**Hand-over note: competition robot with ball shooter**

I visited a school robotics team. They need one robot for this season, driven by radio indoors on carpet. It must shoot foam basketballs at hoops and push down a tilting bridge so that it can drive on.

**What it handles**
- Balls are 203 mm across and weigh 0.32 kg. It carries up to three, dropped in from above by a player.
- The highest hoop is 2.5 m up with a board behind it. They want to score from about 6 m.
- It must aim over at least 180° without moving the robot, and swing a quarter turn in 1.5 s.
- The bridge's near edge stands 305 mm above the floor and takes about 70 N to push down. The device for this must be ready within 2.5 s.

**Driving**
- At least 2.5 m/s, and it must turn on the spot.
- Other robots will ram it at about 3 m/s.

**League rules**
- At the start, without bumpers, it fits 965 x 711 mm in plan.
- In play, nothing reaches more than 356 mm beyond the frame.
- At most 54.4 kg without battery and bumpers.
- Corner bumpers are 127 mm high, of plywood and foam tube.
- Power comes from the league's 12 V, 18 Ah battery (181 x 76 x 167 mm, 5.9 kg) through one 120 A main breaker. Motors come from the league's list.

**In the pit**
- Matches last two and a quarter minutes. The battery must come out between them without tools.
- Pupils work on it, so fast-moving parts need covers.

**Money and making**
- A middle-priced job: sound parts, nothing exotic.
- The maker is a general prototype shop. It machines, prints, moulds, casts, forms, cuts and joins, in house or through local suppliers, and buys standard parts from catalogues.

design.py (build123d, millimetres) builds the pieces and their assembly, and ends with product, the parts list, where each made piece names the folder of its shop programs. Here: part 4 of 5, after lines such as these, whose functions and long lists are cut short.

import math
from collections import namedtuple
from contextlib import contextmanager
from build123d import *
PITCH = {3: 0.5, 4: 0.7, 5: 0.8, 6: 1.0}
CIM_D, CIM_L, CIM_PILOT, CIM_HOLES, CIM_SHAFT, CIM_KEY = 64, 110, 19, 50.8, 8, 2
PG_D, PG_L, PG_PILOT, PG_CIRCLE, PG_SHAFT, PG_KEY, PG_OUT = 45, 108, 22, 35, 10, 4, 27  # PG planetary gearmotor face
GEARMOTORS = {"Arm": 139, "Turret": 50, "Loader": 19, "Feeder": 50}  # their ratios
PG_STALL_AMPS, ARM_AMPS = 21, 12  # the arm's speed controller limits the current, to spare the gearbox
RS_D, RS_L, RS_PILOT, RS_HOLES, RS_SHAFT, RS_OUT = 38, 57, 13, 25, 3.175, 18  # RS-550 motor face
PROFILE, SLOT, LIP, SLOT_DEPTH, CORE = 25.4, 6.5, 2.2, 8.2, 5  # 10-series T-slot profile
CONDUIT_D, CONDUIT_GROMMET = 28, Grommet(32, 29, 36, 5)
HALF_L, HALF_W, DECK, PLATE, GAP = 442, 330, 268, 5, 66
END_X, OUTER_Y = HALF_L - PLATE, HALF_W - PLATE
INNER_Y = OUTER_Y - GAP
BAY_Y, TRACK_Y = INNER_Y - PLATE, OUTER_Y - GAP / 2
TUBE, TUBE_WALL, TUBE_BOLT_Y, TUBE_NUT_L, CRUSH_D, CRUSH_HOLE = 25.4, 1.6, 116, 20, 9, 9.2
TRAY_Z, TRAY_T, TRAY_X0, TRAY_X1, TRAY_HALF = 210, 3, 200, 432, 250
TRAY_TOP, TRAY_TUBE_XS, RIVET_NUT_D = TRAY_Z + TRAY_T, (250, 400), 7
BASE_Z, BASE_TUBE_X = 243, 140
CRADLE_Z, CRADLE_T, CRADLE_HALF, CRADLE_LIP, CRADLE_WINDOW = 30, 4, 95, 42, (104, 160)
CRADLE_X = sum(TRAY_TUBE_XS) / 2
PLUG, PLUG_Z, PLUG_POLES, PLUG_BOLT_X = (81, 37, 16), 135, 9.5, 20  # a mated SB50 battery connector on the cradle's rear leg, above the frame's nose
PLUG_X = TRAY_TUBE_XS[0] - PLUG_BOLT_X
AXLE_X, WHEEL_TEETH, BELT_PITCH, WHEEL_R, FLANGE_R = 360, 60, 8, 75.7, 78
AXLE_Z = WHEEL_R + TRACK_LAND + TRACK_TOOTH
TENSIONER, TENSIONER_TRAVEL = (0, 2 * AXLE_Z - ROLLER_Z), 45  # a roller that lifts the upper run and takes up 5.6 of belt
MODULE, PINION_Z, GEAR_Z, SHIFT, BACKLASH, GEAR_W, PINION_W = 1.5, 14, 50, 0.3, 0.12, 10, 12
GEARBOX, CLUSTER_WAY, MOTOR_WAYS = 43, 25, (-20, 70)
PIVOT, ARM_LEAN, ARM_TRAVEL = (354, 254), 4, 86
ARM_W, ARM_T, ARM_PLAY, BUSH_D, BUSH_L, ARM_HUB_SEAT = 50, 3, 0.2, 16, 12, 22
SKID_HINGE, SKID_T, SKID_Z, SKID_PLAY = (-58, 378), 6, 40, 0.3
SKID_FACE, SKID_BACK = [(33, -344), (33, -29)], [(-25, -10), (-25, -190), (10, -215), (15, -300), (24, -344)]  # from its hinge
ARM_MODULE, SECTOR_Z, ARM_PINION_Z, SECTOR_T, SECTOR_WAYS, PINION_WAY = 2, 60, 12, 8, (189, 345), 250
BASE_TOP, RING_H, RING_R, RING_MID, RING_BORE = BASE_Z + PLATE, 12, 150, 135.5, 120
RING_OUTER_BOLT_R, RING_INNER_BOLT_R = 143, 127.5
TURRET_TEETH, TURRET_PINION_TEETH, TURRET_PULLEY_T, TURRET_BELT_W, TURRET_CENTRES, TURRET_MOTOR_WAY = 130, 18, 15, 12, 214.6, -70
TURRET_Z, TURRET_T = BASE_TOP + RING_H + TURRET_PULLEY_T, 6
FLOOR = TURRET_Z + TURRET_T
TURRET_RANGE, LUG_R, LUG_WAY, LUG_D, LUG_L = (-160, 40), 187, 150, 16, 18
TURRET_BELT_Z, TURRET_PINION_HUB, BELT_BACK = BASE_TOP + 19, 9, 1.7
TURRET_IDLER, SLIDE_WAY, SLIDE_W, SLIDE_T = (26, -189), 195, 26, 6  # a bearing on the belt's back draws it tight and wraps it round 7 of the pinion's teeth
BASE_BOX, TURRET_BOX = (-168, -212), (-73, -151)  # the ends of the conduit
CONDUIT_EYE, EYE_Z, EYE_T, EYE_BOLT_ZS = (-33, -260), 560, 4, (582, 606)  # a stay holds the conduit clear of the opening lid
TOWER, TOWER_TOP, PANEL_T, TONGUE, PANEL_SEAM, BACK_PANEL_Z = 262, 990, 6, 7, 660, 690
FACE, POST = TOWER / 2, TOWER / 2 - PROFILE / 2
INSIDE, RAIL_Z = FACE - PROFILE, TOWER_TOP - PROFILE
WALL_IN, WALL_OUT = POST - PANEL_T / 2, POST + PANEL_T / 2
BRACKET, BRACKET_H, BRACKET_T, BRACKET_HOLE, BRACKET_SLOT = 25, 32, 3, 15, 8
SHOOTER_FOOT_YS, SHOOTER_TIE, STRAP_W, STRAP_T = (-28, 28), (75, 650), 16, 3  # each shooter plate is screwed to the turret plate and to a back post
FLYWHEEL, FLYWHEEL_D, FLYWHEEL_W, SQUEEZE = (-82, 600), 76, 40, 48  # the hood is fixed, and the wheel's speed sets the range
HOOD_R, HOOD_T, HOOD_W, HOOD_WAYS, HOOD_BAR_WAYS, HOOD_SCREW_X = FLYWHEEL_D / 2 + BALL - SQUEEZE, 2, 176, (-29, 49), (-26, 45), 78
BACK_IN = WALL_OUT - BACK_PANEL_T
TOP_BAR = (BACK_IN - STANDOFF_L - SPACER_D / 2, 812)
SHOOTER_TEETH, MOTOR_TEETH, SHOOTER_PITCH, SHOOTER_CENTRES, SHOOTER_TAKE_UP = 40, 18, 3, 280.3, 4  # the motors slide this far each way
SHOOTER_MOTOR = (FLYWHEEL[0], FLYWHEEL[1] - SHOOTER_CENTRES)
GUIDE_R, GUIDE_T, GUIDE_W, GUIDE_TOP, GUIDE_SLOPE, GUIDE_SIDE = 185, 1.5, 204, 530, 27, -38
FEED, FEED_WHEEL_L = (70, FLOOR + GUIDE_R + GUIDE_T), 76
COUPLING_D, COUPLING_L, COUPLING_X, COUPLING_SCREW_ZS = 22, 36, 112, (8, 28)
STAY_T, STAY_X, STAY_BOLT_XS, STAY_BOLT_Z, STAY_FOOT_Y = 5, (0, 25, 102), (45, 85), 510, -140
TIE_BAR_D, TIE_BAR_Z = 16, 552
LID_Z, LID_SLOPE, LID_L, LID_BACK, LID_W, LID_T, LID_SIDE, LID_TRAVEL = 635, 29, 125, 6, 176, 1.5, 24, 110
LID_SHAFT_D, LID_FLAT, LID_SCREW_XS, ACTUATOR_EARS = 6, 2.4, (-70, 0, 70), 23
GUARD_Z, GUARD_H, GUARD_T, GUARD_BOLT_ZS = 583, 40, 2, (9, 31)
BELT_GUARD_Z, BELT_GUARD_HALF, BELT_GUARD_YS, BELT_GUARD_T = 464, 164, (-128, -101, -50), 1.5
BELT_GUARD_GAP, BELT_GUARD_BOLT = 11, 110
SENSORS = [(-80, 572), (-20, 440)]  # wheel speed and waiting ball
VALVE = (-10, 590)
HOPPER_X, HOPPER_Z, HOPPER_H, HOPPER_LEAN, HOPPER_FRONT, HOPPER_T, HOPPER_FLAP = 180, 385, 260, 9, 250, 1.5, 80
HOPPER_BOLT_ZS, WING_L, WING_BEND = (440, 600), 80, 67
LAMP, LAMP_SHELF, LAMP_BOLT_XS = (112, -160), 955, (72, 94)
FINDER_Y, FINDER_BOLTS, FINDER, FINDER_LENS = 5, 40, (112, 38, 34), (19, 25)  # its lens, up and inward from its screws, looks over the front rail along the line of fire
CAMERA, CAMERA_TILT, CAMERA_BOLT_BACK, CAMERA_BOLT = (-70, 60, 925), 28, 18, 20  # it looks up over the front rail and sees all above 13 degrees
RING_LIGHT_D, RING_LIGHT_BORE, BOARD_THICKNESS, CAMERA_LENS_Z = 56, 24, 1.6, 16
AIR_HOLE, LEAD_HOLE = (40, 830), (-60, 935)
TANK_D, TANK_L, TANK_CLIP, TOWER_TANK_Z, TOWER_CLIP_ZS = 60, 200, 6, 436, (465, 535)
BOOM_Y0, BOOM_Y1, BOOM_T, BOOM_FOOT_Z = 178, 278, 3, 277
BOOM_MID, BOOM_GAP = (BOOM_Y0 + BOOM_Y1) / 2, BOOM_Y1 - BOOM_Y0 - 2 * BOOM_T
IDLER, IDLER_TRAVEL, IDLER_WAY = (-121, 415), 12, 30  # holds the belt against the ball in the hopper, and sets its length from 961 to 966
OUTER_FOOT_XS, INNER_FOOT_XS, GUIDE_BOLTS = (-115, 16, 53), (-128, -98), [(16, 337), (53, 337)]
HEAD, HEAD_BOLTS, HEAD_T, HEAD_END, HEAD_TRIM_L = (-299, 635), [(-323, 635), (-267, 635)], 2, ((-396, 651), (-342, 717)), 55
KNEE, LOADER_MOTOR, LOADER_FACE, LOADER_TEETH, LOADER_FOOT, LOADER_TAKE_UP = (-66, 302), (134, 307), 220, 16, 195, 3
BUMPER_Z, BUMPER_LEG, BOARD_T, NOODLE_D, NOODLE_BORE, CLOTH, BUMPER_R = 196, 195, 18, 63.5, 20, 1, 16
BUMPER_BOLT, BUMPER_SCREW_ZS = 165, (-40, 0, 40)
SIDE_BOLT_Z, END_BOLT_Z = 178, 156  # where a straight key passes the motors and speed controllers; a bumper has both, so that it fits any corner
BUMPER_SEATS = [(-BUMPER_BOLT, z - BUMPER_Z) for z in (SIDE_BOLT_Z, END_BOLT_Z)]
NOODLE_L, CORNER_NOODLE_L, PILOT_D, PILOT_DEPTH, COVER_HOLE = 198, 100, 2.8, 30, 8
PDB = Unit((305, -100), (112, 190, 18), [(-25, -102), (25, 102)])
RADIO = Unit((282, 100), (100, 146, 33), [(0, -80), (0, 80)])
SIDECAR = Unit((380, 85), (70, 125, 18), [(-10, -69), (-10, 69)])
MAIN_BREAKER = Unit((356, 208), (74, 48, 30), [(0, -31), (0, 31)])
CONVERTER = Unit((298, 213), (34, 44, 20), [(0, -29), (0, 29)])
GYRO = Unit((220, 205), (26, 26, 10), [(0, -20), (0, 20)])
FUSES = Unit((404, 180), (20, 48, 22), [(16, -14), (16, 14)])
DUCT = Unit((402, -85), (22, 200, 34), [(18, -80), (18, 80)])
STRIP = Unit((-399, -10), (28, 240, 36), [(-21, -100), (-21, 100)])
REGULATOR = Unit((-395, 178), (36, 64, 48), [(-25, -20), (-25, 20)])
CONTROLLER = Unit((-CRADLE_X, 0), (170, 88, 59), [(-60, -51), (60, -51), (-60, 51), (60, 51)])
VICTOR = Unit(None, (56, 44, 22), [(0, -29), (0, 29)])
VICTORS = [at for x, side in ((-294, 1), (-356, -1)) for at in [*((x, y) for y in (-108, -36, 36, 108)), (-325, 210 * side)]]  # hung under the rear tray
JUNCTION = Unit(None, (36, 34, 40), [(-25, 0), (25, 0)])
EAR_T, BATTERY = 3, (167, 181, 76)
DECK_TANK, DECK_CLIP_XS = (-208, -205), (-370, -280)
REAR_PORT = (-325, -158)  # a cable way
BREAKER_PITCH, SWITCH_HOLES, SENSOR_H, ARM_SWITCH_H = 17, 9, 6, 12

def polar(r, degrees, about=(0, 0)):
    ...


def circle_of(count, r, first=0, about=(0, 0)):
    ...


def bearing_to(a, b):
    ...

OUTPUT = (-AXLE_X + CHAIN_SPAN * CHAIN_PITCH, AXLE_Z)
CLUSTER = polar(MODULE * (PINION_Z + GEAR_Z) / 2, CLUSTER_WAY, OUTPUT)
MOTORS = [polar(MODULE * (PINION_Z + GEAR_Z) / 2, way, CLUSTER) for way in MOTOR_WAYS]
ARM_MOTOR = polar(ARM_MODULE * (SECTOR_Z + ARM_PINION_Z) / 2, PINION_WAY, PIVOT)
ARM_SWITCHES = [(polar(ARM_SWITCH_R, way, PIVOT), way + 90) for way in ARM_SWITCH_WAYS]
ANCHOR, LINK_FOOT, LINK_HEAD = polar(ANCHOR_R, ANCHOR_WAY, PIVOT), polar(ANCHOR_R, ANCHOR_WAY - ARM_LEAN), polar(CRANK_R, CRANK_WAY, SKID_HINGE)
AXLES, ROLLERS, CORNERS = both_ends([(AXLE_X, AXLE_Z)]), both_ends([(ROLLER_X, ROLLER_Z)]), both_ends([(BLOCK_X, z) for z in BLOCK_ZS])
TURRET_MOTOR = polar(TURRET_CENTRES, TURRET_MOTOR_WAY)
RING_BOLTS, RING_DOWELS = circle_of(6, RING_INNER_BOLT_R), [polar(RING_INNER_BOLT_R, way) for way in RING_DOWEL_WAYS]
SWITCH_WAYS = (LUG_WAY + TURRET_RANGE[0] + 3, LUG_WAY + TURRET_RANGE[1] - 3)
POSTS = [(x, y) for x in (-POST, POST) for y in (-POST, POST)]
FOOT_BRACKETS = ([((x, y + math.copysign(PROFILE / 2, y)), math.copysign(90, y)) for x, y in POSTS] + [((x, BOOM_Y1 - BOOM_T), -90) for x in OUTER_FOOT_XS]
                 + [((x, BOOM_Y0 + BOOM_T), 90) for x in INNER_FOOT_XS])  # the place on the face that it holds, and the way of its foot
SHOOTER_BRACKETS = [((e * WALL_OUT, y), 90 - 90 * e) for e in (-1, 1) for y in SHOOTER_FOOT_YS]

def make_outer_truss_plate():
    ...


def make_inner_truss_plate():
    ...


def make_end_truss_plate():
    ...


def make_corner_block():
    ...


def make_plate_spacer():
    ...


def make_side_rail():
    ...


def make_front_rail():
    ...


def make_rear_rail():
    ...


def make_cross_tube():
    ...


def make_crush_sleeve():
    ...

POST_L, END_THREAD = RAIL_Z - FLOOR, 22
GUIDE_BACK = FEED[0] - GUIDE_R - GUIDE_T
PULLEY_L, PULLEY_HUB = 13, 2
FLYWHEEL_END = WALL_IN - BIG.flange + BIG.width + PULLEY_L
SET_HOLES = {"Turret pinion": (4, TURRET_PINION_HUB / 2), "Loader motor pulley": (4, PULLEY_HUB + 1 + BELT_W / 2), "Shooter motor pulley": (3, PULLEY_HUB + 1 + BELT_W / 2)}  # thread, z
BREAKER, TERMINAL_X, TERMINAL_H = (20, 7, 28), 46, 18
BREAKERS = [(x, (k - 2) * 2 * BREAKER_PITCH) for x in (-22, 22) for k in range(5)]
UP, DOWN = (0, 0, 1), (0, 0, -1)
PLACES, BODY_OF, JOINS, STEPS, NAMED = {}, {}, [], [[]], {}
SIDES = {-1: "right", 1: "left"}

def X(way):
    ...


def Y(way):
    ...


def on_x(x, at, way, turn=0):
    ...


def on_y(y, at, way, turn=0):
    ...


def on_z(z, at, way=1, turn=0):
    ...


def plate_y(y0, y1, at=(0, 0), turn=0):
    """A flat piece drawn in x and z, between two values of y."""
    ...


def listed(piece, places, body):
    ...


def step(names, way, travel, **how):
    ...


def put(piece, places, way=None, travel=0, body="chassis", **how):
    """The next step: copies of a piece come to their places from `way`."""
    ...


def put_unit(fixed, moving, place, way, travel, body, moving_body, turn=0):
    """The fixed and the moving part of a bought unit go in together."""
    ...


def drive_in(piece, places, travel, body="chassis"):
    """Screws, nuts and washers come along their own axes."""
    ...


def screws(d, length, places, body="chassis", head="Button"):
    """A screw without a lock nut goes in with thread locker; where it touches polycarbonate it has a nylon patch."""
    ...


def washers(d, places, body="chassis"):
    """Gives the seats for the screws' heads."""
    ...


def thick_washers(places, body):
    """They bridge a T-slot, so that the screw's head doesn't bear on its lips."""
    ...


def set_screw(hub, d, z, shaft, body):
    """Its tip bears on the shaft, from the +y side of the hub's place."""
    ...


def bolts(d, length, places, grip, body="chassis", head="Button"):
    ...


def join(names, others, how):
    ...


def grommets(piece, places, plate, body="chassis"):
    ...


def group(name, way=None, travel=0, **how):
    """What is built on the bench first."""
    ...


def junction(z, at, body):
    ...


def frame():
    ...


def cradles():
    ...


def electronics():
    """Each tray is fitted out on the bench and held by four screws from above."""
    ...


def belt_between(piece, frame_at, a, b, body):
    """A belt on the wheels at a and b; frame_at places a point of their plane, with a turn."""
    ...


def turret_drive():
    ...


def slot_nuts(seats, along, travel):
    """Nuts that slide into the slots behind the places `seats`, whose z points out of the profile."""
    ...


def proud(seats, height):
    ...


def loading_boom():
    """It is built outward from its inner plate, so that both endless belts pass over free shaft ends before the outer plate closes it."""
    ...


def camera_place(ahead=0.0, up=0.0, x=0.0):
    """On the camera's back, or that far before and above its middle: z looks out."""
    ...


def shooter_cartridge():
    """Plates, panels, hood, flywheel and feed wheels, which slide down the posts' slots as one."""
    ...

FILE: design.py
def top_frame():
    t, z = "turret", RAIL_Z + PROFILE / 2
    finder = [on_x(INSIDE, (FINDER_Y + dy, z), -1) for dy in (-FINDER_BOLTS, FINDER_BOLTS)]
    lamp = [on_y(-FACE, (x, z), -1) for x in LAMP_BOLT_XS]
    put("Long top rail", on_y(-FACE, (POST, z), 1, 90), body=t)
    slot_nuts(finder, Y(1), 200)
    for s in SIDES:
        with group(f"{SIDES[s]} top rail", Y(s), 30):
            put("Short top rail", on_x(-INSIDE, (s * POST, z), 1), body=t)
            if s < 0:
                slot_nuts(lamp, X(1), 70)
            for e in (-1, 1):
                screws(6, 16, on_x(e * (INSIDE + LIP), (s * POST, z), e), t)
    put("Long top rail", on_y(-FACE, (-POST, z), 1, 90), Y(1), TOWER, t)
    put("Range finder", on_x(INSIDE, (FINDER_Y, z), -1), UP, 40, t)
    screws(5, 40, proud(finder, FINDER[2]), t)
    return lamp


def foot_brackets(brackets):
    for at, way in brackets:
        put("Foot bracket", on_z(FLOOR, at, 1, way), UP, 10, "turret")
    screws(5, 10, washers(5, [on_z(FLOOR + BRACKET_T, polar(BRACKET_HOLE, way, at)) for at, way in brackets], "turret"), "turret")


def turret_deck():
    """The turret plate with the boom and the posts, whose screws come from below."""
    t = "turret"
    put("Turret plate", on_z(TURRET_Z, (0, 0)), body=t)
    put("Stop lug", on_z(TURRET_Z, polar(LUG_R, LUG_WAY), -1), DOWN, 10, t)
    screws(6, 20, on_z(FLOOR, polar(LUG_R, LUG_WAY)), t)
    foot_brackets(FOOT_BRACKETS)
    loading_boom()
    put("Front post", [on_z(FLOOR, at) for at in POSTS if at[1] < 0], UP, 40, t)
    put("Back post", [on_z(FLOOR, at) for at in POSTS if at[1] > 0], UP, 40, t)
    screws(6, 25, [on_z(TURRET_Z, at, -1) for at in POSTS], t, "Sunk")


def tower():
    t = "turret"
    feet = {s: [on_y(s * FACE, (x, FLOOR + BRACKET_HOLE), s) for x in (-POST, POST)] for s in SIDES}
    guard = {e: [on_x(e * INSIDE, (-POST, GUARD_Z + z), -e) for z in GUARD_BOLT_ZS] for e in (-1, 1)}
    hopper = [on_y(FACE, (POST, z), 1) for z in HOPPER_BOLT_ZS]
    actuator = [on_x(FACE, (-POST, LID_Z + dz), 1) for dz in (-ACTUATOR_EARS, ACTUATOR_EARS)]
    clips = [on_x(-FACE, (POST, z), -1, 90) for z in TOWER_CLIP_ZS]
    belt_guard = {e: [on_x(e * FACE, (-POST, BELT_GUARD_Z + z), e) for z in (-BELT_GUARD_BOLT, BELT_GUARD_BOLT)] for e in (-1, 1)}
    straps = {e: on_x(e * FACE, (POST, SHOOTER_TIE[1]), e, 180) for e in (-1, 1)}
    eye = [on_y(-FACE, (-POST, z), -1) for z in EYE_BOLT_ZS]
    slot_nuts(feet[-1] + feet[1] + guard[-1] + guard[1] + belt_guard[-1] + belt_guard[1] + hopper + actuator + clips + [*straps.values()] + eye, UP, POST_L)
    for seats in feet.values():
        screws(5, 10, proud(seats, BRACKET_T), t)
    put("Ball guide", on_y(GUIDE_BACK, (0, GUIDE_TOP), 1), UP, POST_L + 10, t)
    bolts(5, 12, [on_y(BOOM_Y1, at, 1) for at in GUIDE_BOLTS], BOOM_T + GUIDE_T, t)
    put("Guide stay", on_y(GUIDE_BACK, (0, 0), -1), Y(-1), 30, t)
    screws(5, 10, [on_z(FLOOR + STAY_T, (x, STAY_FOOT_Y)) for x in STAY_BOLT_XS], t)
    bolts(4, 12, [on_y(GUIDE_BACK + GUIDE_T, (x, STAY_BOLT_Z), 1) for x in STAY_BOLT_XS], GUIDE_T + STAY_T, t)
    put("Wheel guard", on_y(GUARD_T - FACE, (0, GUARD_Z), -1), Y(-1), 30, t)
    for seats in guard.values():
        screws(5, 8, proud(seats, GUARD_T), t)
    with group("shooter", UP, POST_L + 10):
        shooter_cartridge()
    foot_brackets(SHOOTER_BRACKETS)
    for e, seat in straps.items():
        screws(5, 10, [on_x(e * (WALL_OUT + BRACKET_T), (y, FLOOR + BRACKET_HOLE), e) for y in SHOOTER_FOOT_YS], t)
        drive_in("Strap sleeve", on_x(e * WALL_OUT, SHOOTER_TIE, e), 10, t)
        drive_in("Shooter strap", seat, 10, t)
        screws(5, 10, seat * Pos(0, 0, STRAP_T), t)
        screws(5, 20, on_x(e * (FACE + STRAP_T), SHOOTER_TIE, e), t)
    for e, sideways in ((1, -WALL_IN - RS_OUT - 12), (-1, RS_OUT + 12)):  # both motors come in beside the stay
        rotor = f"shooter rotor {(e + 3) // 2}"
        place = on_x(e * WALL_IN, SHOOTER_MOTOR, e)
        motor = step(listed("Shooter motor", place, t) + listed("Shooter rotor", place, rotor), None, 0, path=[[round(sideways, 1), 0, 0], [0, -90, 0]])
        seat = on_x(e * (FLYWHEEL_END - PULLEY_L), SHOOTER_MOTOR, e, -90 * e)
        screws(3, 10, washers(3, [place * Pos(*at, PANEL_T) for at in circle_of(2, RS_HOLES / 2)], t), t)  # tightened once the belt is on and the motor drawn down
        pulley = put("Shooter motor pulley", seat, X(e), 16, rotor)
        set_screw(seat, *SET_HOLES["Shooter motor pulley"], RS_SHAFT, rotor)
        belt = belt_between("Shooter belt", lambda at, turn: on_x(e * (FLYWHEEL_END - (PULLEY_L - PULLEY_HUB) / 2), at, 1, turn), FLYWHEEL, SHOOTER_MOTOR, t)
        NAMED[rotor] = motor + pulley + NAMED[f"flywheel pulley {e}"] + belt
    put("Tie bar", on_x(-INSIDE, (-POST, TIE_BAR_Z), 1), Y(-1), 30, t)
    for e in (-1, 1):
        screws(6, 40, thick_washers([on_x(e * FACE, (-POST, TIE_BAR_Z), e)], t), t)
    shaft = put("Lid shaft", on_x(0, (-POST, LID_Z), 1, 180), X(1), TOWER + 5, "lid")
    lid = on_y(-POST - LID_FLAT, (0, LID_Z), -1)
    drive_in("Shooter lid", lid, 140, "lid")
    screws(3, 6, [lid * Pos(x, 0, LID_T) for x in LID_SCREW_XS], "lid")
    NAMED["Lid actuator"] = put_unit("Lid actuator", "Lid actuator rotor", on_x(FACE, (-POST, LID_Z), 1, 90), X(1), 25, t, "lid", 90)
    join(NAMED["Lid actuator"][1:], shaft, "press")
    screws(5, 10, proud(actuator, 4), t)
    for e, seats in belt_guard.items():
        drive_in("Guard spacer", seats, 10, t)
        drive_in("Belt guard", on_x(e * (FACE + BELT_GUARD_GAP), (0, BELT_GUARD_Z), e), 30, t)
        screws(5, 20, proud(seats, BELT_GUARD_GAP + BELT_GUARD_T), t)
    put("Back panel", plate_y(BACK_IN, WALL_OUT), UP, 290, t)
    put("Standoff", [on_y(BACK_IN, (x, TOP_BAR[1]), -1) for x in (-HOOD_SCREW_X, HOOD_SCREW_X)], UP, 20, t)
    screws(4, 30, [on_y(WALL_OUT, (x, TOP_BAR[1]), 1) for x in (-HOOD_SCREW_X, HOOD_SCREW_X)], t)
    c, s = polar(1, HOPPER_LEAN)
    put("Hopper wall", Plane((HOPPER_X, 0, HOPPER_Z), Y(1), (c, 0, -s)).location, UP, 330, t)
    screws(5, 8, proud(hopper, HOPPER_T), t)
    names = put("Tank clip", clips, X(-1), 5, t)
    drive_in("Button screw M5x10", proud(clips, 3), TANK_D + 25, t)
    tank = on_z(TOWER_TANK_Z, (-FACE - TANK_CLIP - TANK_D / 2, POST))
    join(names, put("Air tank", tank, UP, TANK_L, t), "clamp")
    drive_in("Air fitting", tank * Pos(0, 0, TANK_L), 12, t)
    with group("top frame", UP, 20):
        lamp = top_frame()
    screws(6, 45, thick_washers([on_z(TOWER_TOP, at) for at in POSTS], t), t)
    put("Lamp bracket", on_y(-FACE, (0, 0), -1), Y(-1), 10, t)
    screws(5, 8, proud(lamp, 2), t)
    step(listed("Lamp body", on_z(LAMP_SHELF + 2, LAMP), t) + listed("Lamp lens", on_z(LAMP_SHELF + 22, LAMP), t), UP, 30)
    drive_in("Lamp nut", on_z(LAMP_SHELF, LAMP, -1), 26, t)
    junction(FLOOR, TURRET_BOX, t)
    stay = put("Conduit stay", on_y(-FACE, (0, 0), -1), Y(-1), 10, t)
    screws(5, 10, proud(eye, EYE_T), t)
    grommets("Conduit grommet", on_z(EYE_Z + EYE_T, CONDUIT_EYE), stay, t)


def bumpers():
    for k, (ex, ey) in enumerate(((1, 1), (-1, 1), (-1, -1), (1, -1))):
        corner, back = on_z(BUMPER_Z, (ex * HALF_L, ey * HALF_W), 1, 90 * k), CLOTH + BOARD_T
        out_x, out_y, middle = tuple(Plane(corner).x_dir), tuple(Plane(corner).y_dir), back + NOODLE_D / 2
        with group(f"bumper {k + 1}", (ex, ey, 0), 40):
            boards = put("Long board", corner * on_y(back, (0, 0), -1)) + put("Short board", corner * on_x(CLOTH, (0, 0), 1), out_x, 25)
            drive_in("Wood screw 4x45", [corner * on_y(back, (CLOTH + BOARD_T / 2, z), 1) for z in BUMPER_SCREW_ZS], 50)
            for board, on_board in zip(boards, (on_y, on_x)):
                join(drive_in("Tee nut", [corner * on_board(back, seat, 1) for seat in BUMPER_SEATS], 12), [board], "press")
            for z in (-NOODLE_D / 2, NOODLE_D / 2):
                put("Noodle", corner * on_x(back, (middle, z), -1), out_y, 20)
                put("Noodle", corner * on_y(back, (middle, z), -1), out_x, 20)
            put("Corner noodle", corner * on_z(-CORNER_NOODLE_L / 2, (middle, middle)), (ex, ey, 0), 20)
            bottom = put("Bottom cover", corner, DOWN, 25)
            top = put("Top cover", corner, UP, 120)
            join(top, bottom, "sew")
            join(top + bottom, boards[:1], "glue")  # and stapled; the staples aren't drawn
        screws(6, 25, on_y(ey * OUTER_Y, (ex * (HALF_L - BUMPER_BOLT), SIDE_BOLT_Z), -ey))
        screws(6, 25, on_x(ex * END_X, (ey * (HALF_W - BUMPER_BOLT), END_BOLT_Z), -ex))


def lay_out():
    frame()
    cradles()
    electronics()
    turret_drive()
    with group("turret deck", UP, 60):
        turret_deck()
    screws(5, 30, [on_z(FLOOR, at) for at in RING_BOLTS], "turret")
    tower()
    battery = put("Battery", on_z(CRADLE_Z + CRADLE_T, (CRADLE_X, 0)), X(1), 220)
    strap = put("Battery strap", on_y(0, (CRADLE_X, CRADLE_Z), -1), in_place="tied")
    join(battery + NAMED["battery cradle"], strap, "tie")
    bumpers()


def copies(piece, shape):
    return [Part(shape.wrapped.Moved(place.wrapped)) for place in PLACES[piece]]


# ================================================================ materials, bought parts and motion
ALLOY, SHEET, SHAFT, STEEL, ACETAL = "aluminium 6061-T6", "aluminium 5052-H32", "aluminium 7075-T6", "steel C45", "acetal (POM)"
MADE = [  # material, finish, pieces
    (ALLOY, "aluminium", ["Inner truss plate", "Outer truss plate", "End truss plate", "Corner block", "Plate spacer", "Cross tube", "Crush sleeve",
                          "Side rail", "Front rail", "Rear rail", "Wheel half", "Wheel shim", "Wheel sleeve", "Motor plate", "Gearbox spacer",
                          "Output sleeve", "Cluster sleeve", "Cluster shim", "Arm plate", "Wedge strip", "Post strip", "Arm hub", "Arm spacer",
                          "Turret base", "Turret plate", "Stop lug", "Hood cheek", "Hood bar", "Tie bar", "Flywheel sleeve", "Feed sleeve",
                          "Inner boom plate", "Boom spacer", "Head axle", "Knee sleeve", "Knee mid sleeve", "Knee shim", "Skid", "Skid hub", "Skid link",
                          "Idler slide", "Disc sleeve", "Shooter strap", "Strap sleeve"]),
    (ALLOY, "#26262a paint", ["Shooter plate"]),
    ("aluminium 6063-T6", "aluminium", ["Front post", "Back post", "Long top rail", "Short top rail"]),
    (SHEET, "aluminium", ["Cradle", "Hood", "Guide stay", "Shooter lid", "Wheel guard", "Hopper wall", "Lamp bracket", "Camera bracket", "Outer boom plate",
                          "Head guard", "Head cheek", "Loader bracket", "Foot bracket"]),
    (SHEET, "#26262a paint", ["Ball guide", "Belt guard", "Conduit stay"]),
    (SHAFT, "aluminium", ["Front axle", "Rear axle", "Output shaft", "Cluster shaft", "Feed shaft", "Knee shaft", "Roller axle"]),
    ("alloy steel 42CrMo4", "steel", ["Output gear", "Cluster gear", "Cluster pinion", "Motor pinion", "Arm pinion", "Arm sector"]),
    (STEEL, "steel", ["Flywheel shaft", "Lid shaft", "Inertia disc", "Pivot pin", "Anchor pin", "Crank pin", "Idler post"]),
    (ACETAL, "white plastic", ["Road roller"]),
    (ACETAL, "black plastic", ["Turret pulley", "Head roller", "Idler roller"]),
    ("PC", "#2e2a28 plastic", ["Side panel", "Back panel", "Gear screen"]),
    ("ABS", "black plastic", ["Left gear guard", "Right gear guard"]),
    ("PC", "#8c8478 plastic", ["Front tray", "Rear tray"]),
    ("PC", "#d2b496 plastic", ["Name board"]),
    ("plywood", "plywood", ["Long board", "Short board"]),
    ("foam", "#3c78c8 plastic", ["Noodle", "Corner noodle"]),
    ("fabric", "#1c3c8c fabric", ["Top cover", "Bottom cover"]),
    ("FR4", "green plastic", ["Ring light"])]
STANDARD = {"Button screw": "ISO7380", "Sunk screw": "ISO10642", "Cap screw": "ISO4762", "Set screw": "ISO4026", "Hexagon bolt": "ISO4017", "Lock nut": "ISO10511", "Washer": "ISO7089",
            "Dowel pin": "ISO2338", "Wood screw": "WOOD"}


def thread(d, at, z0, z1, male=False, pitch=None):
    return {"male": male, "d": d, "pitch": pitch or PITCH[d], "from": [*at, z0], "to": [*at, z1]}


def set_thread(piece, outside, shaft):
    d, z = SET_HOLES[piece]
    return {"male": False, "d": d, "pitch": PITCH[d], "from": [0, outside, z], "to": [0, shaft / 2, z]}


def bought(name, material, finish, grams, *threads):
    return {"bought": name, "material": material, "finish": finish, "grams": grams, **({"threads": list(threads)} if threads else {})}


def bought_pieces():
    cim, rs550 = "CIM motor 12 V 340 W, 5310 rpm, 2.4 N m stall", "RS-550 motor 12 V 250 W, 19300 rpm, 0.49 N m stall"
    actuator, turntable = "rotary vane air actuator, size 15, 7 bar, with angle stops set to 110 degrees", "turntable ball bearing ring 300 mm, tapped and reamed to order"
    lamp, board = "signal lamp 12 V 2 W amber, 22 mm", "power distribution board 12 V with 24 V supply"
    pieces = {
        "Arm bush": bought("flanged bronze bush 12.7 x 16", "sintered bronze", "bronze", 11),
        "Eye bush": bought("bronze bush 10 x 12 x 6", "sintered bronze", "bronze", 1.5),
        "Arm buffer": bought("rubber sleeve 20 x 12.7 x 66", "rubber", "black rubber", 14),
        "Roller shim": bought("spacer ring 16 x 12 x 2", "steel", "zinc steel", 1.3),
        "Track belt": bought("double-sided timing belt 1920-D8M-50", "rubber", "#8a8478 rubber", 620),
        "Sprocket": bought("sprocket ANSI 35, 22 teeth, 1/2 inch hexagon bore", SHAFT, "aluminium", 50),
        "Chain": bought("roller chain ANSI 35, 50 links", "steel", "blackened steel", 155),
        "Drive motor": bought(cim, "steel", "black paint", 1250, *[thread(5, at, 0, -10) for at in circle_of(2, CIM_HOLES / 2)]),
        "Drive rotor": bought(cim, "steel", "steel", 22),
        "Shooter motor": bought(rs550, "steel", "zinc steel", 215, *[thread(3, at, 0, -6) for at in circle_of(2, RS_HOLES / 2)]),
        "Shooter rotor": bought(rs550, "steel", "steel", 3),
        "Lid actuator": bought(actuator, "aluminium", "aluminium", 50),
        "Lid actuator rotor": bought(actuator, "steel", "steel", 12),
        "Turntable outer ring": bought(turntable, "aluminium", "aluminium", 370, *[thread(5, at, 0, RING_H - 1) for at in circle_of(4, RING_OUTER_BOLT_R, 45)]),
        "Turntable inner ring": bought(turntable, "aluminium", "aluminium", 350, *[thread(5, at, RING_H, 1) for at in RING_BOLTS]),
        "Turret pinion": bought("timing pulley 18-8M-12, 10 mm keyed bore", "aluminium", "aluminium", 60, set_thread("Turret pinion", 12, PG_SHAFT)),
        "Knee pulley": bought("timing pulley 16-5M-9, 3/8 inch hexagon bore", "aluminium", "aluminium", 12),
        "Loader pulley": bought("timing pulley 16-5M-25, 3/8 inch hexagon bore", "aluminium", "aluminium", 27),
        "Loader motor pulley": bought("timing pulley 16-5M-9, 10 mm keyed bore", "aluminium", "aluminium", 12, set_thread("Loader motor pulley", 10, PG_SHAFT)),
        "Flywheel pulley": bought("timing pulley 40-3M-9, 1/2 inch hexagon bore", "aluminium", "aluminium", 29),
        "Shooter motor pulley": bought("timing pulley 18-3M-9, 1/8 inch bore", "aluminium", "aluminium", 7, set_thread("Shooter motor pulley", 7, RS_SHAFT)),
        "Turret belt": bought("timing belt 1136-8M-12 with aramid cords", "rubber", "black rubber", 75),
        "Loader belt": bought("timing belt 965-5M-25 with grip back", "rubber", "black rubber", 100),
        "Loader motor belt": bought("timing belt 480-5M-9", "rubber", "black rubber", 16),
        "Shooter belt": bought("timing belt 648-3M-9", "rubber", "black rubber", 14),
        "Flywheel": bought("urethane wheel 76 x 40, 1/2 inch hexagon bore", "polyurethane", "#30302e plastic", 200),
        "Feed wheel": bought("bevelled rubber-covered roller 70 mm, 3/8 inch hexagon bore", "polyurethane", "#30302e plastic", 110),
        "Coupling": bought("rigid coupling, 10 mm keyed to 3/8 inch hexagon", "aluminium", "aluminium", 30,
                           *[{**thread(4, (0, 0), z, z), "from": [0, COUPLING_D / 2, z], "to": [0, PG_SHAFT / 2, z]} for z in COUPLING_SCREW_ZS]),
        "Rubber stop": bought("polyurethane buffer 20 x 15, 95 Shore A, with M5 stud", "polyurethane rubber", "black rubber", 10, thread(5, (0, 0), 0, -8, male=True)),
        "Cheek trim": bought("edge trim for 2 mm sheet, 55 long", "PVC", "black plastic", 2),
        "End trim": bought("edge trim for 2 mm sheet, 84 long", "PVC", "black plastic", 3),
        "Battery": bought("sealed lead-acid battery 12 V 18 Ah", "ABS", "#38383c plastic", 5900),
        "Battery strap": {**bought("webbing strap 25 mm with cam buckle, 2.5 kN", "fabric", "black paint", 60), "flexible": True},
        "Battery plug": bought("two-pole battery connector SB50, mated pair", "PC", "#a82820 plastic", 75),
        "Main breaker": bought("main breaker and switch 120 A", "bakelite", "black plastic", 140),
        "Distribution board": bought(board, "FR4", "#28488c plastic", 520),
        "Terminal block": bought(board, "brass", "#a82820 plastic", 210),
        "Branch breaker": bought("self-resetting branch breaker 20 to 40 A", "bakelite", "#4a4440 plastic", 10),
        "Speed controller": bought("brushed motor speed controller 12 V 40 A with fan and settable current limit", "ABS", "black plastic", 110),
        "Controller": bought("robot controller 24 V 20 W with analog, digital and solenoid modules", "aluminium", "#8c8c88 paint", 1100),
        "Digital sidecar": bought("digital breakout board 12 V", "ABS", "#28488c plastic", 120),
        "Radio": bought("wireless bridge 5 V 2 A", "ABS", "white plastic", 230),
        "Radio converter": bought("converter 12 V to 5 V 5 A", "aluminium", "#38383c paint", 50),
        "Gyro": bought("yaw rate gyro module 5 V", "ABS", "black plastic", 10),
        "Wire duct": bought("slotted wire duct 22 x 34", "PVC", "#6c6c6c plastic", 60),
        "Terminal strip": bought("terminal strip, 24 ways, 10 A", "PA6", "white plastic", 150),
        "Fuse block": bought("blade fuse block, three separate ways, with fuses of 1 A, 1 A and 2 A", "PA6", "black plastic", 30),
        "Conduit box": bought("junction box with terminal block and plug, for 28 mm conduit", "PA6", "black plastic", 30),
        "Encoder": bought("magnetic shaft encoder 5 V, 1024 counts", "ABS", "black plastic", 14),
        "Encoder magnet": {"bought": "MAGNET 6x3"},
        "Limit switch": bought("inductive limit switch 12 V, 5 mm range on any metal", "PBT", "black plastic", 8),
        "Arm switch": bought("inductive limit switch 12 V, sensing sideways, 5 mm range on any metal", "PBT", "black plastic", 12),
        "Photo sensor": bought("reflective photo sensor 12 V", "PBT", "black plastic", 8),
        "Camera": bought("network camera 5 V 2 W", "ABS", "#2a2a2a plastic", 95, *[thread(4, (x, 0), 0, 8) for x in (-20, 20)]),
        "Range finder": bought("laser range finder 5 V, 20 m", "ABS", "#d8c020 plastic", 70),
        "Lamp body": bought(lamp, "PBT", "black plastic", 45, thread(22, (0, 0), 0, -24, male=True, pitch=1.5)),
        "Lamp lens": bought(lamp, "PC", "#f08c14 plastic", 20),
        "Lamp nut": bought("ring nut M22 x 1.5", "PA6", "black plastic", 3, thread(22, (0, 0), 0, 8, pitch=1.5)),
        "Air tank": bought("air tank 0.5 l, 8 bar", "PP", "white plastic", 180, thread(13, (0, 0), TANK_L, TANK_L - 9, pitch=1.4)),
        "Air fitting": bought("push-in fitting 1/4 NPT for 6 mm tube", "brass", "brass", 16, thread(13, (0, 0), 0, -8, male=True, pitch=1.4)),
        "Air elbow": bought("swivel push-in elbow 1/4 NPT for 6 mm tube", "brass", "nickel", 22, thread(13, (0, 0), 0, -8, male=True, pitch=1.4)),
        "Tank clip": bought("band clamp with foot for 60 mm tank", "PA6", "black plastic", 18),
        "Air regulator": bought("air regulator 4 bar with gauge, relief and fill valve", "aluminium", "#38383c paint", 220),
        "Air valve": bought("5/2 solenoid valve 24 V 1 W on a through manifold, with exhaust throttles", "aluminium", "#c8c8c0 paint", 55),
        "Tube nut": bought("barbed steel tube connector M6 for 1 inch square tube", "steel", "zinc steel", 16, thread(6, (0, 0), 0, -TUBE_NUT_L)),
        "Rivet nut": bought("knurled flush rivet nut M5", "steel", "zinc steel", 2, thread(5, (0, 0), 0, -12)),
        "Buffer post": bought("buffer post 16 x 18, steel sleeve in a rubber jacket", "steel", "black rubber", 11),
        "Guard spacer": bought("spacer sleeve 12 x 5.5 x 11", "aluminium", "aluminium", 3),
        "Board spacer": bought("spacer sleeve 12 x 5.5 x 5", "aluminium", "aluminium", 1.2),
        "Conduit grommet": bought("snap bushing for a 32 mm hole", "PA6", "black plastic", 2),
        "Large grommet": bought("snap bushing for a 27 mm hole", "PA6", "black plastic", 2),
        "Panel grommet": bought("snap bushing for a 16 mm hole", "PA6", "black plastic", 1),
        "Lead grommet": bought("snap bushing for a 7 mm hole", "PA6", "black plastic", 0.3),
        "Slot nut": bought("slide-in T-slot nut M5, 10 series", "steel", "zinc steel", 4, thread(5, (0, 0), 0, -3.2)),
        "Tee nut": bought("pronged tee nut M6", "steel", "zinc steel", 4, thread(6, (0, 0), 1.2, -9)),
        "Standoff": bought("spacer sleeve 8 x 4.5 x 16", "aluminium", "aluminium", 1),
        "Wide washer M5": bought("washer ISO 7093 M5", "steel", "zinc steel", 1.5),
        "Thick washer M6": bought("washer DIN 7349 M6", "steel", "zinc steel", 4.6),
        "Wide washer M6": bought("washer ISO 7093 M6", "steel", "zinc steel", 3)}
    for size, name, grams in (("Large", "flanged ball bearing FR8ZZ, 1/2 inch hexagon bore", 11), ("Small", "flanged ball bearing FR6ZZ, 3/8 inch hexagon bore", 6)):
        pieces |= {f"{size} {ring} ring": bought(name, "steel", "steel", grams) for ring in ("outer", "inner")}
    for use, name, grams in (("Roller", "sealed ball bearing 6901, 12 x 24 x 6", (7, 4)), ("Idler", "sealed ball bearing 6202, 15 x 35 x 11", (28, 17))):
        pieces |= {f"{use} {ring} ring": bought(name, "steel", "steel", share) for ring, share in zip(("outer", "inner"), grams)}
    for axis, ratio in GEARMOTORS.items():
        name = f"DC gear motor PG{ratio} 12 V 45 W with encoder"
        pieces[f"{axis} gearmotor"] = bought(name, "steel", "zinc steel", 640, *[thread(4, at, 0, -10) for at in circle_of(4, PG_CIRCLE / 2, 45)])
        pieces[f"{axis} gearmotor shaft"] = bought(name, "steel", "steel", 28)
    for piece in PLACES:
        kind, _, size = piece.rpartition(" ")
        if kind in STANDARD:
            pieces[piece] = {"bought": f"{STANDARD[kind]} {size}"}
    return pieces


def hinge(name, on, at, axis, **more):
    return {"name": name, "type": "hinge", "on": on, "moves": name, "at": list(at), "axis": list(axis), **more}


def hinge_y(name, on, at, y, **more):
    return hinge(name, on, (at[0], y, at[1]), Y(1), **more)


def on_arm(point):
    """x and z of a point of the raised arm."""
    return polar(math.hypot(*point), bearing_to((0, 0), point) + ARM_LEAN, PIVOT)


SKID_Y = -(TRACK_Y - (ARM_W - SECTOR_T) / 2 + SKID_Z)  # the skid's inner face
LINK_Y = SKID_Y + SKID_PLAY + SKID_T / 2


def joints():
    found = []
    for s, side in SIDES.items():
        shafts = {"rear wheel": (-AXLE_X, AXLE_Z), "front wheel": (AXLE_X, AXLE_Z), "rear roller": ROLLERS[0], "front roller": ROLLERS[1], "top roller": TENSIONER}
        found += [hinge_y(f"{side} {name}", "chassis", at, s * TRACK_Y) for name, at in shafts.items()]
        shafts = {"output": OUTPUT, "cluster": CLUSTER, "rotor 1": MOTORS[0], "rotor 2": MOTORS[1]}
        found += [hinge_y(f"{side} {name}", "chassis", at, s * (BAY_Y - GEARBOX)) for name, at in shafts.items()]
    return found + [
        hinge_y("arm", "chassis", PIVOT, -TRACK_Y, range=[0, ARM_TRAVEL]), hinge_y("arm pinion", "chassis", ARM_MOTOR, -BAY_Y),
        hinge_y("skid", "arm", on_arm(SKID_HINGE), SKID_Y), hinge_y("skid link", "skid", on_arm(LINK_HEAD), LINK_Y),
        hinge("turret idler", "chassis", (*TURRET_IDLER, TURRET_BELT_Z), UP),
        hinge("turret", "chassis", (0, 0, BASE_TOP), UP, range=list(TURRET_RANGE)), hinge("turret pinion", "chassis", (*TURRET_MOTOR, BASE_Z), UP),
        hinge_y("loader", "turret", KNEE, BOOM_MID), hinge_y("loader motor", "turret", LOADER_MOTOR, LOADER_FACE), hinge_y("head roller", "turret", HEAD, BOOM_MID),
        hinge_y("loader idler", "turret", IDLER, BOOM_MID),
        hinge("feeder", "turret", (0, *FEED), X(1)), hinge("flywheel", "turret", (0, *FLYWHEEL), X(1)),
        hinge("shooter rotor 1", "turret", (-WALL_IN, *SHOOTER_MOTOR), X(1)), hinge("shooter rotor 2", "turret", (WALL_IN, *SHOOTER_MOTOR), X(1)),
        hinge("lid", "turret", (0, -POST, LID_Z), X(1), range=[0, LID_TRAVEL])]


def belted(follows, drive, names):
    return {"follows": follows, "drive": drive, "between": names[:2], "belt": names[2]}


def geared(follows, drive, ratio, names):
    return {"follows": follows, "drive": drive, "ratio": ratio, "between": names}


def couples():
    found = []
    for side in SIDES.values():
        rear, front = f"{side} rear wheel", f"{side} front wheel"
        axle_sprocket, output_sprocket, chain = NAMED[f"{side} chain"]
        track = NAMED[f"{side} track"]
        found += [belted(front, rear, NAMED[front][:1] + NAMED[rear][:1] + track)]
        found += [belted(f"{side} {end} roller", wheel, NAMED[f"{side} {end} roller"] + NAMED[wheel][1:] + track) for end, wheel in (("rear", rear), ("front", front), ("top", rear))]
        found += [belted(f"{side} output", rear, [output_sprocket, axle_sprocket, chain]),
                  geared(f"{side} cluster", f"{side} output", -GEAR_Z / PINION_Z, NAMED[f"{side} cluster"])]
        found += [geared(rotor, f"{side} cluster", -GEAR_Z / PINION_Z, NAMED[rotor][2:]) for rotor in (f"{side} rotor 1", f"{side} rotor 2")]
    found += [belted(rotor, "flywheel", NAMED[rotor][2:]) for rotor in ("shooter rotor 1", "shooter rotor 2")]
    return found + [geared("arm pinion", "arm", -SECTOR_Z / ARM_PINION_Z, NAMED["arm gears"]), belted("turret pinion", "turret", NAMED["turret belt"]),
                    belted("loader motor", "loader", NAMED["loader motor belt"]), belted("head roller", "loader", NAMED["loader belt"]),
                    belted("loader idler", "loader", NAMED["loader idler"]), {**belted("turret idler", "turret", NAMED["turret idler"]), "crossed": True}]

def skid_middle():
    x, z = on_arm([hinge_at + (low + high) / 2 for hinge_at, low, high in zip(SKID_HINGE, *SKID_FACE)])
    return [round(x), round(SKID_Y - SKID_T / 2), round(z)]


def drive(joint, by, motor, ratio, efficiency):
    """motor: running and stall torque in N m, and free speed in rpm."""
    running, stall, rpm = motor
    return {"joint": joint, "by": by, "rated": round(running * ratio * efficiency, 2), "peak": round(stall * ratio * efficiency, 2), "speed": round(6 * rpm / ratio)}


def drives():
    """Each track and the flywheel have two motors; "by" names the first, and the torque is that of both"""
    two_cims, two_rs550s, pg_motor = (2 * 0.7, 2 * 2.4, 5310), (2 * 0.1, 2 * 0.49, 19300), (0.11, 0.43, 5700)
    arm_motor = (pg_motor[0], pg_motor[1] * ARM_AMPS / PG_STALL_AMPS, pg_motor[2])
    return [*[drive(f"{side} rear wheel", NAMED[f"{side} rotor 1"][:2], two_cims, (GEAR_Z / PINION_Z) ** 2, 0.9) for side in SIDES.values()],
            drive("arm", NAMED["Arm gearmotor"], arm_motor, GEARMOTORS["Arm"] * SECTOR_Z / ARM_PINION_Z, 0.7),
            drive("turret", NAMED["Turret gearmotor"], pg_motor, GEARMOTORS["Turret"] * TURRET_TEETH / TURRET_PINION_TEETH, 0.7),
            drive("loader", NAMED["Loader gearmotor"], pg_motor, GEARMOTORS["Loader"], 0.75),
            drive("feeder", NAMED["Feeder gearmotor"], pg_motor, GEARMOTORS["Feeder"], 0.75),
            drive("flywheel", NAMED["shooter rotor 1"][:2], two_rs550s, SHOOTER_TEETH / MOTOR_TEETH, 0.95),
            {"joint": "lid", "by": NAMED["Lid actuator"], "rated": 0.2, "peak": 0.25, "speed": 360}]  # at the regulator's 4 bar


# ================================================================ wiring
# Cable ties hold the runs to tubes, posts and plates, and each lead has its plug or lug; these aren't drawn
RED, BLACK, WHITE, BLUE = "#b01c18 plastic", "black rubber", "#d8d4c8 plastic", "#2c54b4 plastic"
BEND, DROP_X, TERMINAL_Z = 4, 180, TRAY_TOP + PDB.size[2] + 9  # bend radius over diameter; the gap where leads go down
DRIVER_Z, DRIVER_TERMINAL = TRAY_Z - VICTOR.size[2], 24
DRIVEN = ["right rotor 1", "right rotor 2", "left rotor 2", "left rotor 1", "loader", "arm", "turret", "shooter rotor 1", "shooter rotor 2", "feeder"]  # as VICTORS
GEARED = [name.lower() for name in GEARMOTORS]  # the 20 A branches
LANES = [-58, -36, 36, 58, 70]  # where the leads of each row of speed controllers run under the deck
CONDUIT_ARCH = [("chassis", (-168, -259, 568), (0.05, -0.1, 1)), ("turret", (-84, -266, 760), (1, 0, 0)), ("turret", (-18, -262, 670), (-0.1, 0, -1)),
                ("turret", (*CONDUIT_EYE, EYE_Z), DOWN)]


def cable(d, finish, body, corners, bend=BEND):
    """Straight runs, with a round bend at each corner."""
    corners = [Vector(corner) for corner in corners]
    ways = [(b - a).normalized() for a, b in zip(corners, corners[1:])]
    through = [(corners[0], ways[0])]
    for corner, before, after in zip(corners[1:], ways, ways[1:]):
        cut = bend * d * math.tan(math.radians(before.get_angle(after)) / 2)
        if cut > 0.1:
            through += [(corner - before * cut, before), (corner + after * cut, after)]
    through.append((corners[-1], ways[-1]))
    return [{"d": d, "finish": finish, "through": [[body, [round(v, 2) for v in at], [round(v, 3) for v in way]] for at, way in through]}]


def pair(d, body, corners, plus=RED):
    """Two wires side by side."""
    found = []
    for finish, side in ((plus, 1), (BLACK, -1)):
        shift = Vector(1, 1, 1) * side * 0.38 * d
        run = [Vector(corner) + shift for corner in corners]
        for end, way in ((0, run[1] - run[0]), (-1, run[-2] - run[-1])):
            run[end] -= way.normalized() * shift.dot(way.normalized())
        found += cable(d, finish, body, run)
    return found


def driver_run(k, end, z, dy=0):
    """From the lane under the deck up to a terminal of a speed controller: end 1 is its input, -1 its output."""
    (x, y), lane = VICTORS[k], LANES[k % len(LANES)] + dy
    x, y = x + end * DRIVER_TERMINAL, y + dy
    return [(x, lane, z)] * (lane != y) + [(x, y, z), (x, y, DRIVER_Z)]


def into_base_box(way, z, r=7.5):
    x, y = polar(r, way, BASE_BOX)
    return [(x, y + 30, z), (x, y, z), (x, y, BASE_TOP)]


def from_sidecar(column, row):
    """A signal lead from its header, over the radio and down under the deck."""
    x, y, z = SIDECAR.at[0] - 23 + 17 * column, SIDECAR.at[1] + (10, -20, 10)[column] + 5 * row, TRAY_TOP + 42 + 5 * column
    return [(x, y, TRAY_TOP + SIDECAR.size[2]), (x, y, z), (DROP_X + 10 + 4 * column, y, z), (DROP_X + 10 + 4 * column, y, 163 - 60 * column)]


def supply_cables():
    post, post_z, (x, y) = CRADLE_X - BATTERY[0] / 2 - 10, CRADLE_Z + CRADLE_T + 55, MAIN_BREAKER.at
    left, end, top = PDB.at[0] - PDB.size[0] / 2, PDB.at[1] + PDB.size[1] / 2, TRAY_TOP + PDB.size[2] + TERMINAL_H
    inlet, port = CONTROLLER.at[0] + CONTROLLER.size[0] / 2, REAR_PORT
    rear, front, plug, plus, minus = PLUG_X - PLUG[0] / 2, PLUG_X + PLUG[0] / 2, CRADLE_HALF + CRADLE_T + PLUG[2] / 2, PLUG_Z - PLUG_POLES, PLUG_Z + PLUG_POLES
    (fuse_x, fuse_y), fuse_top = FUSES.at, TRAY_TOP + FUSES.size[2]
    return [*cable(8, RED, "chassis", [(post, 70, post_z), (160, 70, post_z), (160, plug, plus), (rear, plug, plus)], 3),
            *cable(8, BLACK, "chassis", [(post, -70, post_z), (200, -70, post_z), (140, 20, minus), (140, plug, minus), (rear, plug, minus)], 3),
            *cable(8, RED, "chassis", [(front, plug, plus), (312, plug, plus), (312, 185, plus), (DROP_X, y, 150), (DROP_X, y, 240.5), (x - MAIN_BREAKER.size[0] / 2, y, 240.5)], 3),
            *cable(8, RED, "chassis", [(x - 15, y - MAIN_BREAKER.size[1] / 2, 240), (x - 15, end, 240)]),
            *cable(8, BLACK, "chassis", [(front, plug, minus), (298, plug, minus), (298, 160, minus), (DROP_X - 10, 150, minus), (DROP_X - 10, end - 10, 165), (DROP_X - 10, end - 10, 228),
                                         (left, end - 10, 228)], 3),
            *pair(2.5, "chassis", [(left, -185, 223), (DROP_X + 6, -185, 223), (DROP_X + 6, -185, 100), (100, -20, 70), (inlet, -20, 70)]),
            *pair(2.5, "chassis", [(300, end - 5, top), (300, end - 5, top + 16), (300, 228, top + 16), (300, 228, TRAY_TOP + CONVERTER.size[2])]),
            *pair(2.5, "chassis", [(308, CONVERTER.at[1] - CONVERTER.size[1] / 2, 228), (308, RADIO.at[1] + RADIO.size[1] / 2, 228)]),
            *pair(2.5, "chassis", [(306, 200, TRAY_TOP + CONVERTER.size[2]), (306, 200, 252), (325, 172, 252), (fuse_x - 4, 172, 252), (fuse_x - 4, 172, fuse_top)]),
            *pair(2.5, "chassis", [(fuse_x, fuse_y + 16, fuse_top), (fuse_x, fuse_y + 16, 254), (fuse_x, 243, 254), (DROP_X + 16, 243, 232), (DROP_X + 16, 230, 125), (100, 44, 108), (-305, 44, 108),
                                   (port[0] + 4, port[1] + 6, 108), (port[0] + 4, port[1] + 6, 232), (-360, -110, 232), (STRIP.at[0] + STRIP.size[0] / 2, -110, 232)]),
            *pair(2.5, "chassis", [(354, end, 247), (354, end + 16, 247), (fuse_x + 5, 32, 250), (fuse_x + 5, fuse_y - 17, 250), (fuse_x + 5, fuse_y - 17, fuse_top)]),
            *cable(4, BLACK, "chassis", [(fuse_x, fuse_y - FUSES.size[1] / 2, 226), (fuse_x, SIDECAR.at[1] + SIDECAR.size[1] / 2, 226)])]


def driver_cables():
    """Each speed controller's feed and signal, and its leads to the motor or to the conduit."""
    found = []
    for k, driven in enumerate(DRIVEN):
        row, way = divmod(k, len(LANES))
        d = 2.8 if driven in GEARED else 3.5
        y, lane, z = PDB.at[1] + BREAKERS[way][1] + (row - 1) * BREAKER_PITCH / 2 + BREAKER_PITCH / 4, LANES[way], 150 - 10 * row
        x = PDB.at[0] + (2 * row - 1) * (TERMINAL_X + 10)
        start = [(x + 20, y, TERMINAL_Z - 4), (x + 20, y, 268), (240, y, 268)] if row else [(232, y, TERMINAL_Z - 4)]
        found += pair(d, "chassis", [(x, y, TERMINAL_Z - 4), *start, (210, y, 229), (DROP_X, y, 229), (DROP_X, y, z), (60, lane, z), *driver_run(k, 1, z)])
        found += cable(2.5, (WHITE, BLUE)[k % 2], "chassis", [*from_sidecar(0, k), (100, lane + 14, 163), *driver_run(k, 1, 163, 14)])
        z -= 24
        side, _, number = driven.partition(" rotor ")
        if side in SIDES.values():
            (x, low), back = MOTORS[int(number) - 1], math.copysign(BAY_Y - GEARBOX - PLATE - CIM_L, lane)
            rest = [(x - 60, lane, z), (x, lane, low - 12), (x, back, low - 12)]
        elif driven == "arm":
            rest = [(ARM_MOTOR[0] - 60, lane, z + 6), (ARM_MOTOR[0] - 5, -90, ARM_MOTOR[1] - 6), (ARM_MOTOR[0] - 5, PG_L - BAY_Y, ARM_MOTOR[1] - 6)]
        elif driven == "turret":
            rest = [(TURRET_MOTOR[0] - 5, lane, z), (TURRET_MOTOR[0] - 5, TURRET_MOTOR[1], z - 6), (TURRET_MOTOR[0] - 5, TURRET_MOTOR[1], BASE_Z - PG_L)]
        else:
            rest = [(-212, lane, z), (-212, lane, 198), (-178, -120, 198), *into_base_box({4: 135, 7: 315, 8: 15, 9: 75}[k], 198)]
        found += pair(d, "chassis", driver_run(k, -1, z)[::-1] + rest)
    return found


def signal_cables():
    inlet, strip, port = CONTROLLER.at[0] + CONTROLLER.size[0] / 2, STRIP.at[0] + STRIP.size[0] / 2, REAR_PORT
    encoder, (switch_up, _), (switch_down, _) = BAY_Y - GEARBOX - PLATE - 16, *ARM_SWITCHES
    (front_x, front_y), (rear_x, rear_y) = (polar(LUG_R + 14, way) for way in SWITCH_WAYS)
    runs = [[*from_sidecar(1, 0), (100, -70, 60), (OUTPUT[0], -70, OUTPUT[1]), (OUTPUT[0], -encoder, OUTPUT[1])],
            [*from_sidecar(1, 1), (100, 70, 60), (OUTPUT[0], 70, OUTPUT[1]), (OUTPUT[0], encoder, OUTPUT[1])],
            [*from_sidecar(1, 2), (160, -150, 100), (TURRET_MOTOR[0] + 7, TURRET_MOTOR[1], 100), (TURRET_MOTOR[0] + 7, TURRET_MOTOR[1], BASE_Z - PG_L)],
            [*from_sidecar(1, 3), (215, 40, 140), (ARM_MOTOR[0] + 7, -70, ARM_MOTOR[1]), (ARM_MOTOR[0] + 7, PG_L - BAY_Y, ARM_MOTOR[1])],
            [*from_sidecar(1, 4), (215, 50, 140), (switch_down[0], -70, switch_down[1] - 10), (switch_down[0], -200, switch_down[1]), (switch_down[0], -INNER_Y, switch_down[1])],
            [(switch_up[0], -INNER_Y, switch_up[1]), (switch_up[0], -230, switch_up[1]), (DUCT.at[0], -205, 226), (DUCT.at[0], DUCT.at[1] - DUCT.size[1] / 2, 226)],
            [(DUCT.at[0], DUCT.at[1] + DUCT.size[1] / 2, 226), (DUCT.at[0], SIDECAR.at[1] - SIDECAR.size[1] / 2, 226)],
            [(front_x, front_y, BASE_TOP + 3), (222, front_y - 2, BASE_TOP + 3), (240, 10, 260), (370, 40, 260), (370, 40, TRAY_TOP + SIDECAR.size[2])],
            [(rear_x, rear_y, BASE_TOP + 3), (-235, rear_y - 4, BASE_TOP + 3), (-300, -50, 224), (strip, -50, 224)],
            [(GYRO.at[0] - GYRO.size[0] / 2, 196, 221), (DROP_X + 12, 196, 221), (DROP_X + 12, 196, 60), (100, 30, 55), (inlet, 30, 55)]]
    return [*[found for run in runs for found in cable(2.5, BLACK, "chassis", run)],
            *cable(4, WHITE, "chassis", [*from_sidecar(2, 7)[:3], (DROP_X + 18, SIDECAR.at[1] + 45, 80), (100, 0, 80), (inlet, 0, 80)]),
            *cable(6, BLACK, "chassis", [*from_sidecar(2, 2)[:2], (DROP_X + 14, SIDECAR.at[1] + 20, TRAY_TOP + 52), (DROP_X + 14, SIDECAR.at[1] + 20, 178), (-188, 80, 178), (-188, 80, 228),
                                         (strip, 80, 228)], 3),
            *cable(5, BLUE, "chassis", [(RADIO.at[0] - RADIO.size[0] / 2, 45, 228), (DROP_X, 45, 228), (DROP_X, 45, 105), (100, 15, 62), (inlet, 15, 62)]),
            *cable(5, BLUE, "chassis", [(RADIO.at[0] - RADIO.size[0] / 2, 55, 228), (DROP_X - 4, 55, 228), (DROP_X - 4, 55, 180), (100, -80, 198), (BASE_BOX[0], -140, 198),
                                        *into_base_box(0, 198, 0)]),
            *cable(7, BLACK, "chassis", [(strip, -80, 240), (port[0] + 5, -80, 244), (port[0] + 5, port[1], 244), (port[0] + 5, port[1], 160), (-225, port[1], 160),
                                         (-196, -168, 200), *into_base_box(195, 200)[1:]]),
            *cable(5, BLACK, "chassis", [(strip, 20, 226), (port[0] - 20, 20, 226), (port[0] - 5, port[1] + 4, 242), (port[0] - 5, port[1] + 4, 106), (port[0] - 5, -75, 106),
                                         (port[0] - 5, -62, 75), (port[0] - 5, -CONTROLLER.size[1] / 2, 75)])]


def turret_cables():
    t, (x, y), (length, width, height) = "turret", TURRET_BOX, JUNCTION.size
    left, right, back, top = x - length / 2, x + length / 2, y + width / 2, FLOOR + height
    motor_back, feeder_back, ring_x = WALL_IN - RS_L, WALL_OUT + PG_L, CAMERA[0] - (RING_LIGHT_D + RING_LIGHT_BORE) / 4

    def on_camera(ahead, up, x):
        return tuple(camera_place(ahead, up, x).position)

    def loom(k):
        """Across the foot of the tower and round its corner."""
        dy, dz = polar(4.5, 72 * k)
        return [(right, y + dy, 308 + dz), (-28, y + dy, 308 + dz), (-22, y + dy, 394 + dz), (30, y + dy, 388 + dz), (154 - dy, y + dy, 334 + dz)]

    def riser(k, dy, dz):
        """Up the outside of a front post and in through the side panel."""
        return [(left, y + 4 * k, 310), (left - 16, y + 4 * k, 310), (-165, y + 10 + 4 * k, 380), (-175, -118 + 4 * k, 450), (-151, -118 + 4 * k, 540), (-151, -118 + 4 * k, 640), (-180, -118 + 4 * k, 860),
                (-160, -100 + 4 * k, 945), (-140, LEAD_HOLE[0] + dy, LEAD_HOLE[1] + dz), (-96, LEAD_HOLE[0] + dy, LEAD_HOLE[1] + dz)]

    return [*pair(3.5, t, [(x + 10, back, 300), (x + 10, -112, 300), (-25, -112, 308), (-25, SHOOTER_MOTOR[0] + 8, 306), (-motor_back, SHOOTER_MOTOR[0] + 8, 306)]),
            *pair(3.5, t, [(right, y + 10, 293), (-15, y + 10, 293), (-15, SHOOTER_MOTOR[0] - 14, 318), (motor_back, SHOOTER_MOTOR[0] - 14, 318)]),
            *cable(6, BLACK, t, [*loom(0), (150, 20, 345), (262, FEED[0] - 10, 400), (262, FEED[0], FEED[1]), (feeder_back, FEED[0], FEED[1])]),
            *cable(6, BLACK, t, [*loom(1), (150, 110, 300), (196, 170, 300), (196, 300, LOADER_MOTOR[1]), (LOADER_MOTOR[0] + RS_D / 2, 300, LOADER_MOTOR[1])]),
            *pair(2.5, t, [*loom(2), (150, -60, 400), (150, -60, 700), (136, -60, 850), (136, -140, 890), (*LAMP, 890), (*LAMP, LAMP_SHELF - 22)], BLACK),
            *cable(4, BLACK, t, [*loom(3), (150, -54, 400), (150, -54, 700), (140, LEAD_HOLE[0], 900), (140, *LEAD_HOLE), (88, *LEAD_HOLE), (88, -25, 940), (88, -25, RAIL_Z)]),
            *pair(2, t, [*loom(4), (148, -40, 380), (WALL_OUT + 8, VALVE[0] - 10, 520), (WALL_OUT + 8, VALVE[0] - 10, VALVE[1] - 15)]),
            *cable(5, BLACK, t, [*riser(0, -3, 0), on_camera(17, -85, CAMERA[0]), on_camera(17, -47.5, CAMERA[0])]),
            *pair(2, t, [*riser(1, 2, 2), on_camera(55, CAMERA_LENS_Z, ring_x), on_camera(34 + BOARD_THICKNESS, CAMERA_LENS_Z, ring_x)], BLACK),
            *pair(2, t, [*riser(2, 2, -2), on_camera(17, -70, CAMERA[0] - 15), on_camera(17, -47.5, CAMERA[0] - 15)], BLACK),
            *[found for k, (sy, sz) in enumerate(SENSORS) for found in cable(2.5, BLACK, t, [
                (x - 12 + 4 * k, back, 312), (x - 12 + 4 * k, -110, 312), (-88, -100, 352), (-110, -90 + 4 * k, 372), (-112, sy, sz - 30), (-112, sy, sz - 7)])],
            *cable(4, BLACK, t, [(left, y - 8, 296), (-150, y - 8, 296), (-150, 100, 296), (-180, 160, 296), (-170, 255, 300), (-170, 255, 440),
                                   (-345, 255, 548), (-398, 252, 590), (-352, 252, 635.7), (-379.7, 252, 658.3)]),
            {"d": CONDUIT_D, "finish": BLACK, "through": [["chassis", [*BASE_BOX, BASE_TOP + height], UP], *[list(point) for point in CONDUIT_ARCH], [t, [x, y, top], DOWN]]}]


def air_tubes():
    t, (x, y), elbow = "turret", TURRET_BOX, (DECK_TANK[0] - TANK_L - 15, TRAY_TOP + TANK_CLIP + TANK_D / 2)
    tank, valve = (-FACE - TANK_CLIP - TANK_D / 2, POST), (WALL_OUT + 8, VALVE[0])
    return [*cable(6, BLACK, "chassis", [(elbow[0], DECK_TANK[1] + 16, elbow[1]), (elbow[0], 108, elbow[1]), (-406, 132, 250), (-406, REGULATOR.at[1] - REGULATOR.size[1] / 2, 250)]),
            *cable(6, BLACK, "chassis", [(REGULATOR.at[0] + REGULATOR.size[0] / 2, 170, 228), (REAR_PORT[0], 170, 228), (REAR_PORT[0], REAR_PORT[1] - 7, 246),
                                         (REAR_PORT[0], REAR_PORT[1] - 7, 170), (-225, -175, 170), (-200, -190, 200), *into_base_box(255, 200)[1:]]),
            *cable(6, BLACK, t, [(x, y - JUNCTION.size[1] / 2, 296), (x, -202, 296), (120, -180, 296), (160, -120, 330), (150, -20, 420), (valve[0], valve[1] + 10, 520),
                                 (valve[0], valve[1] + 10, VALVE[1] - 15)]),
            *cable(6, BLACK, t, [(*tank, TOWER_TANK_Z + TANK_L + 21), (*tank, 740), (-160, AIR_HOLE[0], AIR_HOLE[1]), (155, *AIR_HOLE), (valve[0] + 2, valve[1] + 10, 660),
                                 (valve[0] + 2, valve[1] + 10, VALVE[1] + 15)]),
            *[found for k in (0, 1) for found in cable(4, BLACK, t, [(valve[0], valve[1] - 15 + 8 * k, VALVE[1] + 15), (valve[0], valve[1] - 15 + 8 * k, LID_Z + 8 * k),
                                                                     (FACE + 12 + 6 * k, -70, LID_Z), (FACE + 12 + 6 * k, 14.5 - POST, LID_Z)])]]


if __name__ == "__main__":
    lay_out()
    assembly = Compound(children=[
        *copies("Inner truss plate", make_inner_truss_plate()),  # Inner truss plate
        *copies("Outer truss plate", make_outer_truss_plate()),  # Outer truss plate
        *copies("End truss plate", make_end_truss_plate()),  # End truss plate
        *copies("Corner block", make_corner_block()),  # Corner block
        *copies("Plate spacer", make_plate_spacer()),  # Plate spacer
        *copies("Cross tube", make_cross_tube()),  # Cross tube
        *copies("Crush sleeve", make_crush_sleeve()),  # Crush sleeve
        *copies("Side rail", make_side_rail()),  # Side rail
        *copies("Front rail", make_front_rail()),  # Front rail
        *copies("Rear rail", make_rear_rail()),  # Rear rail
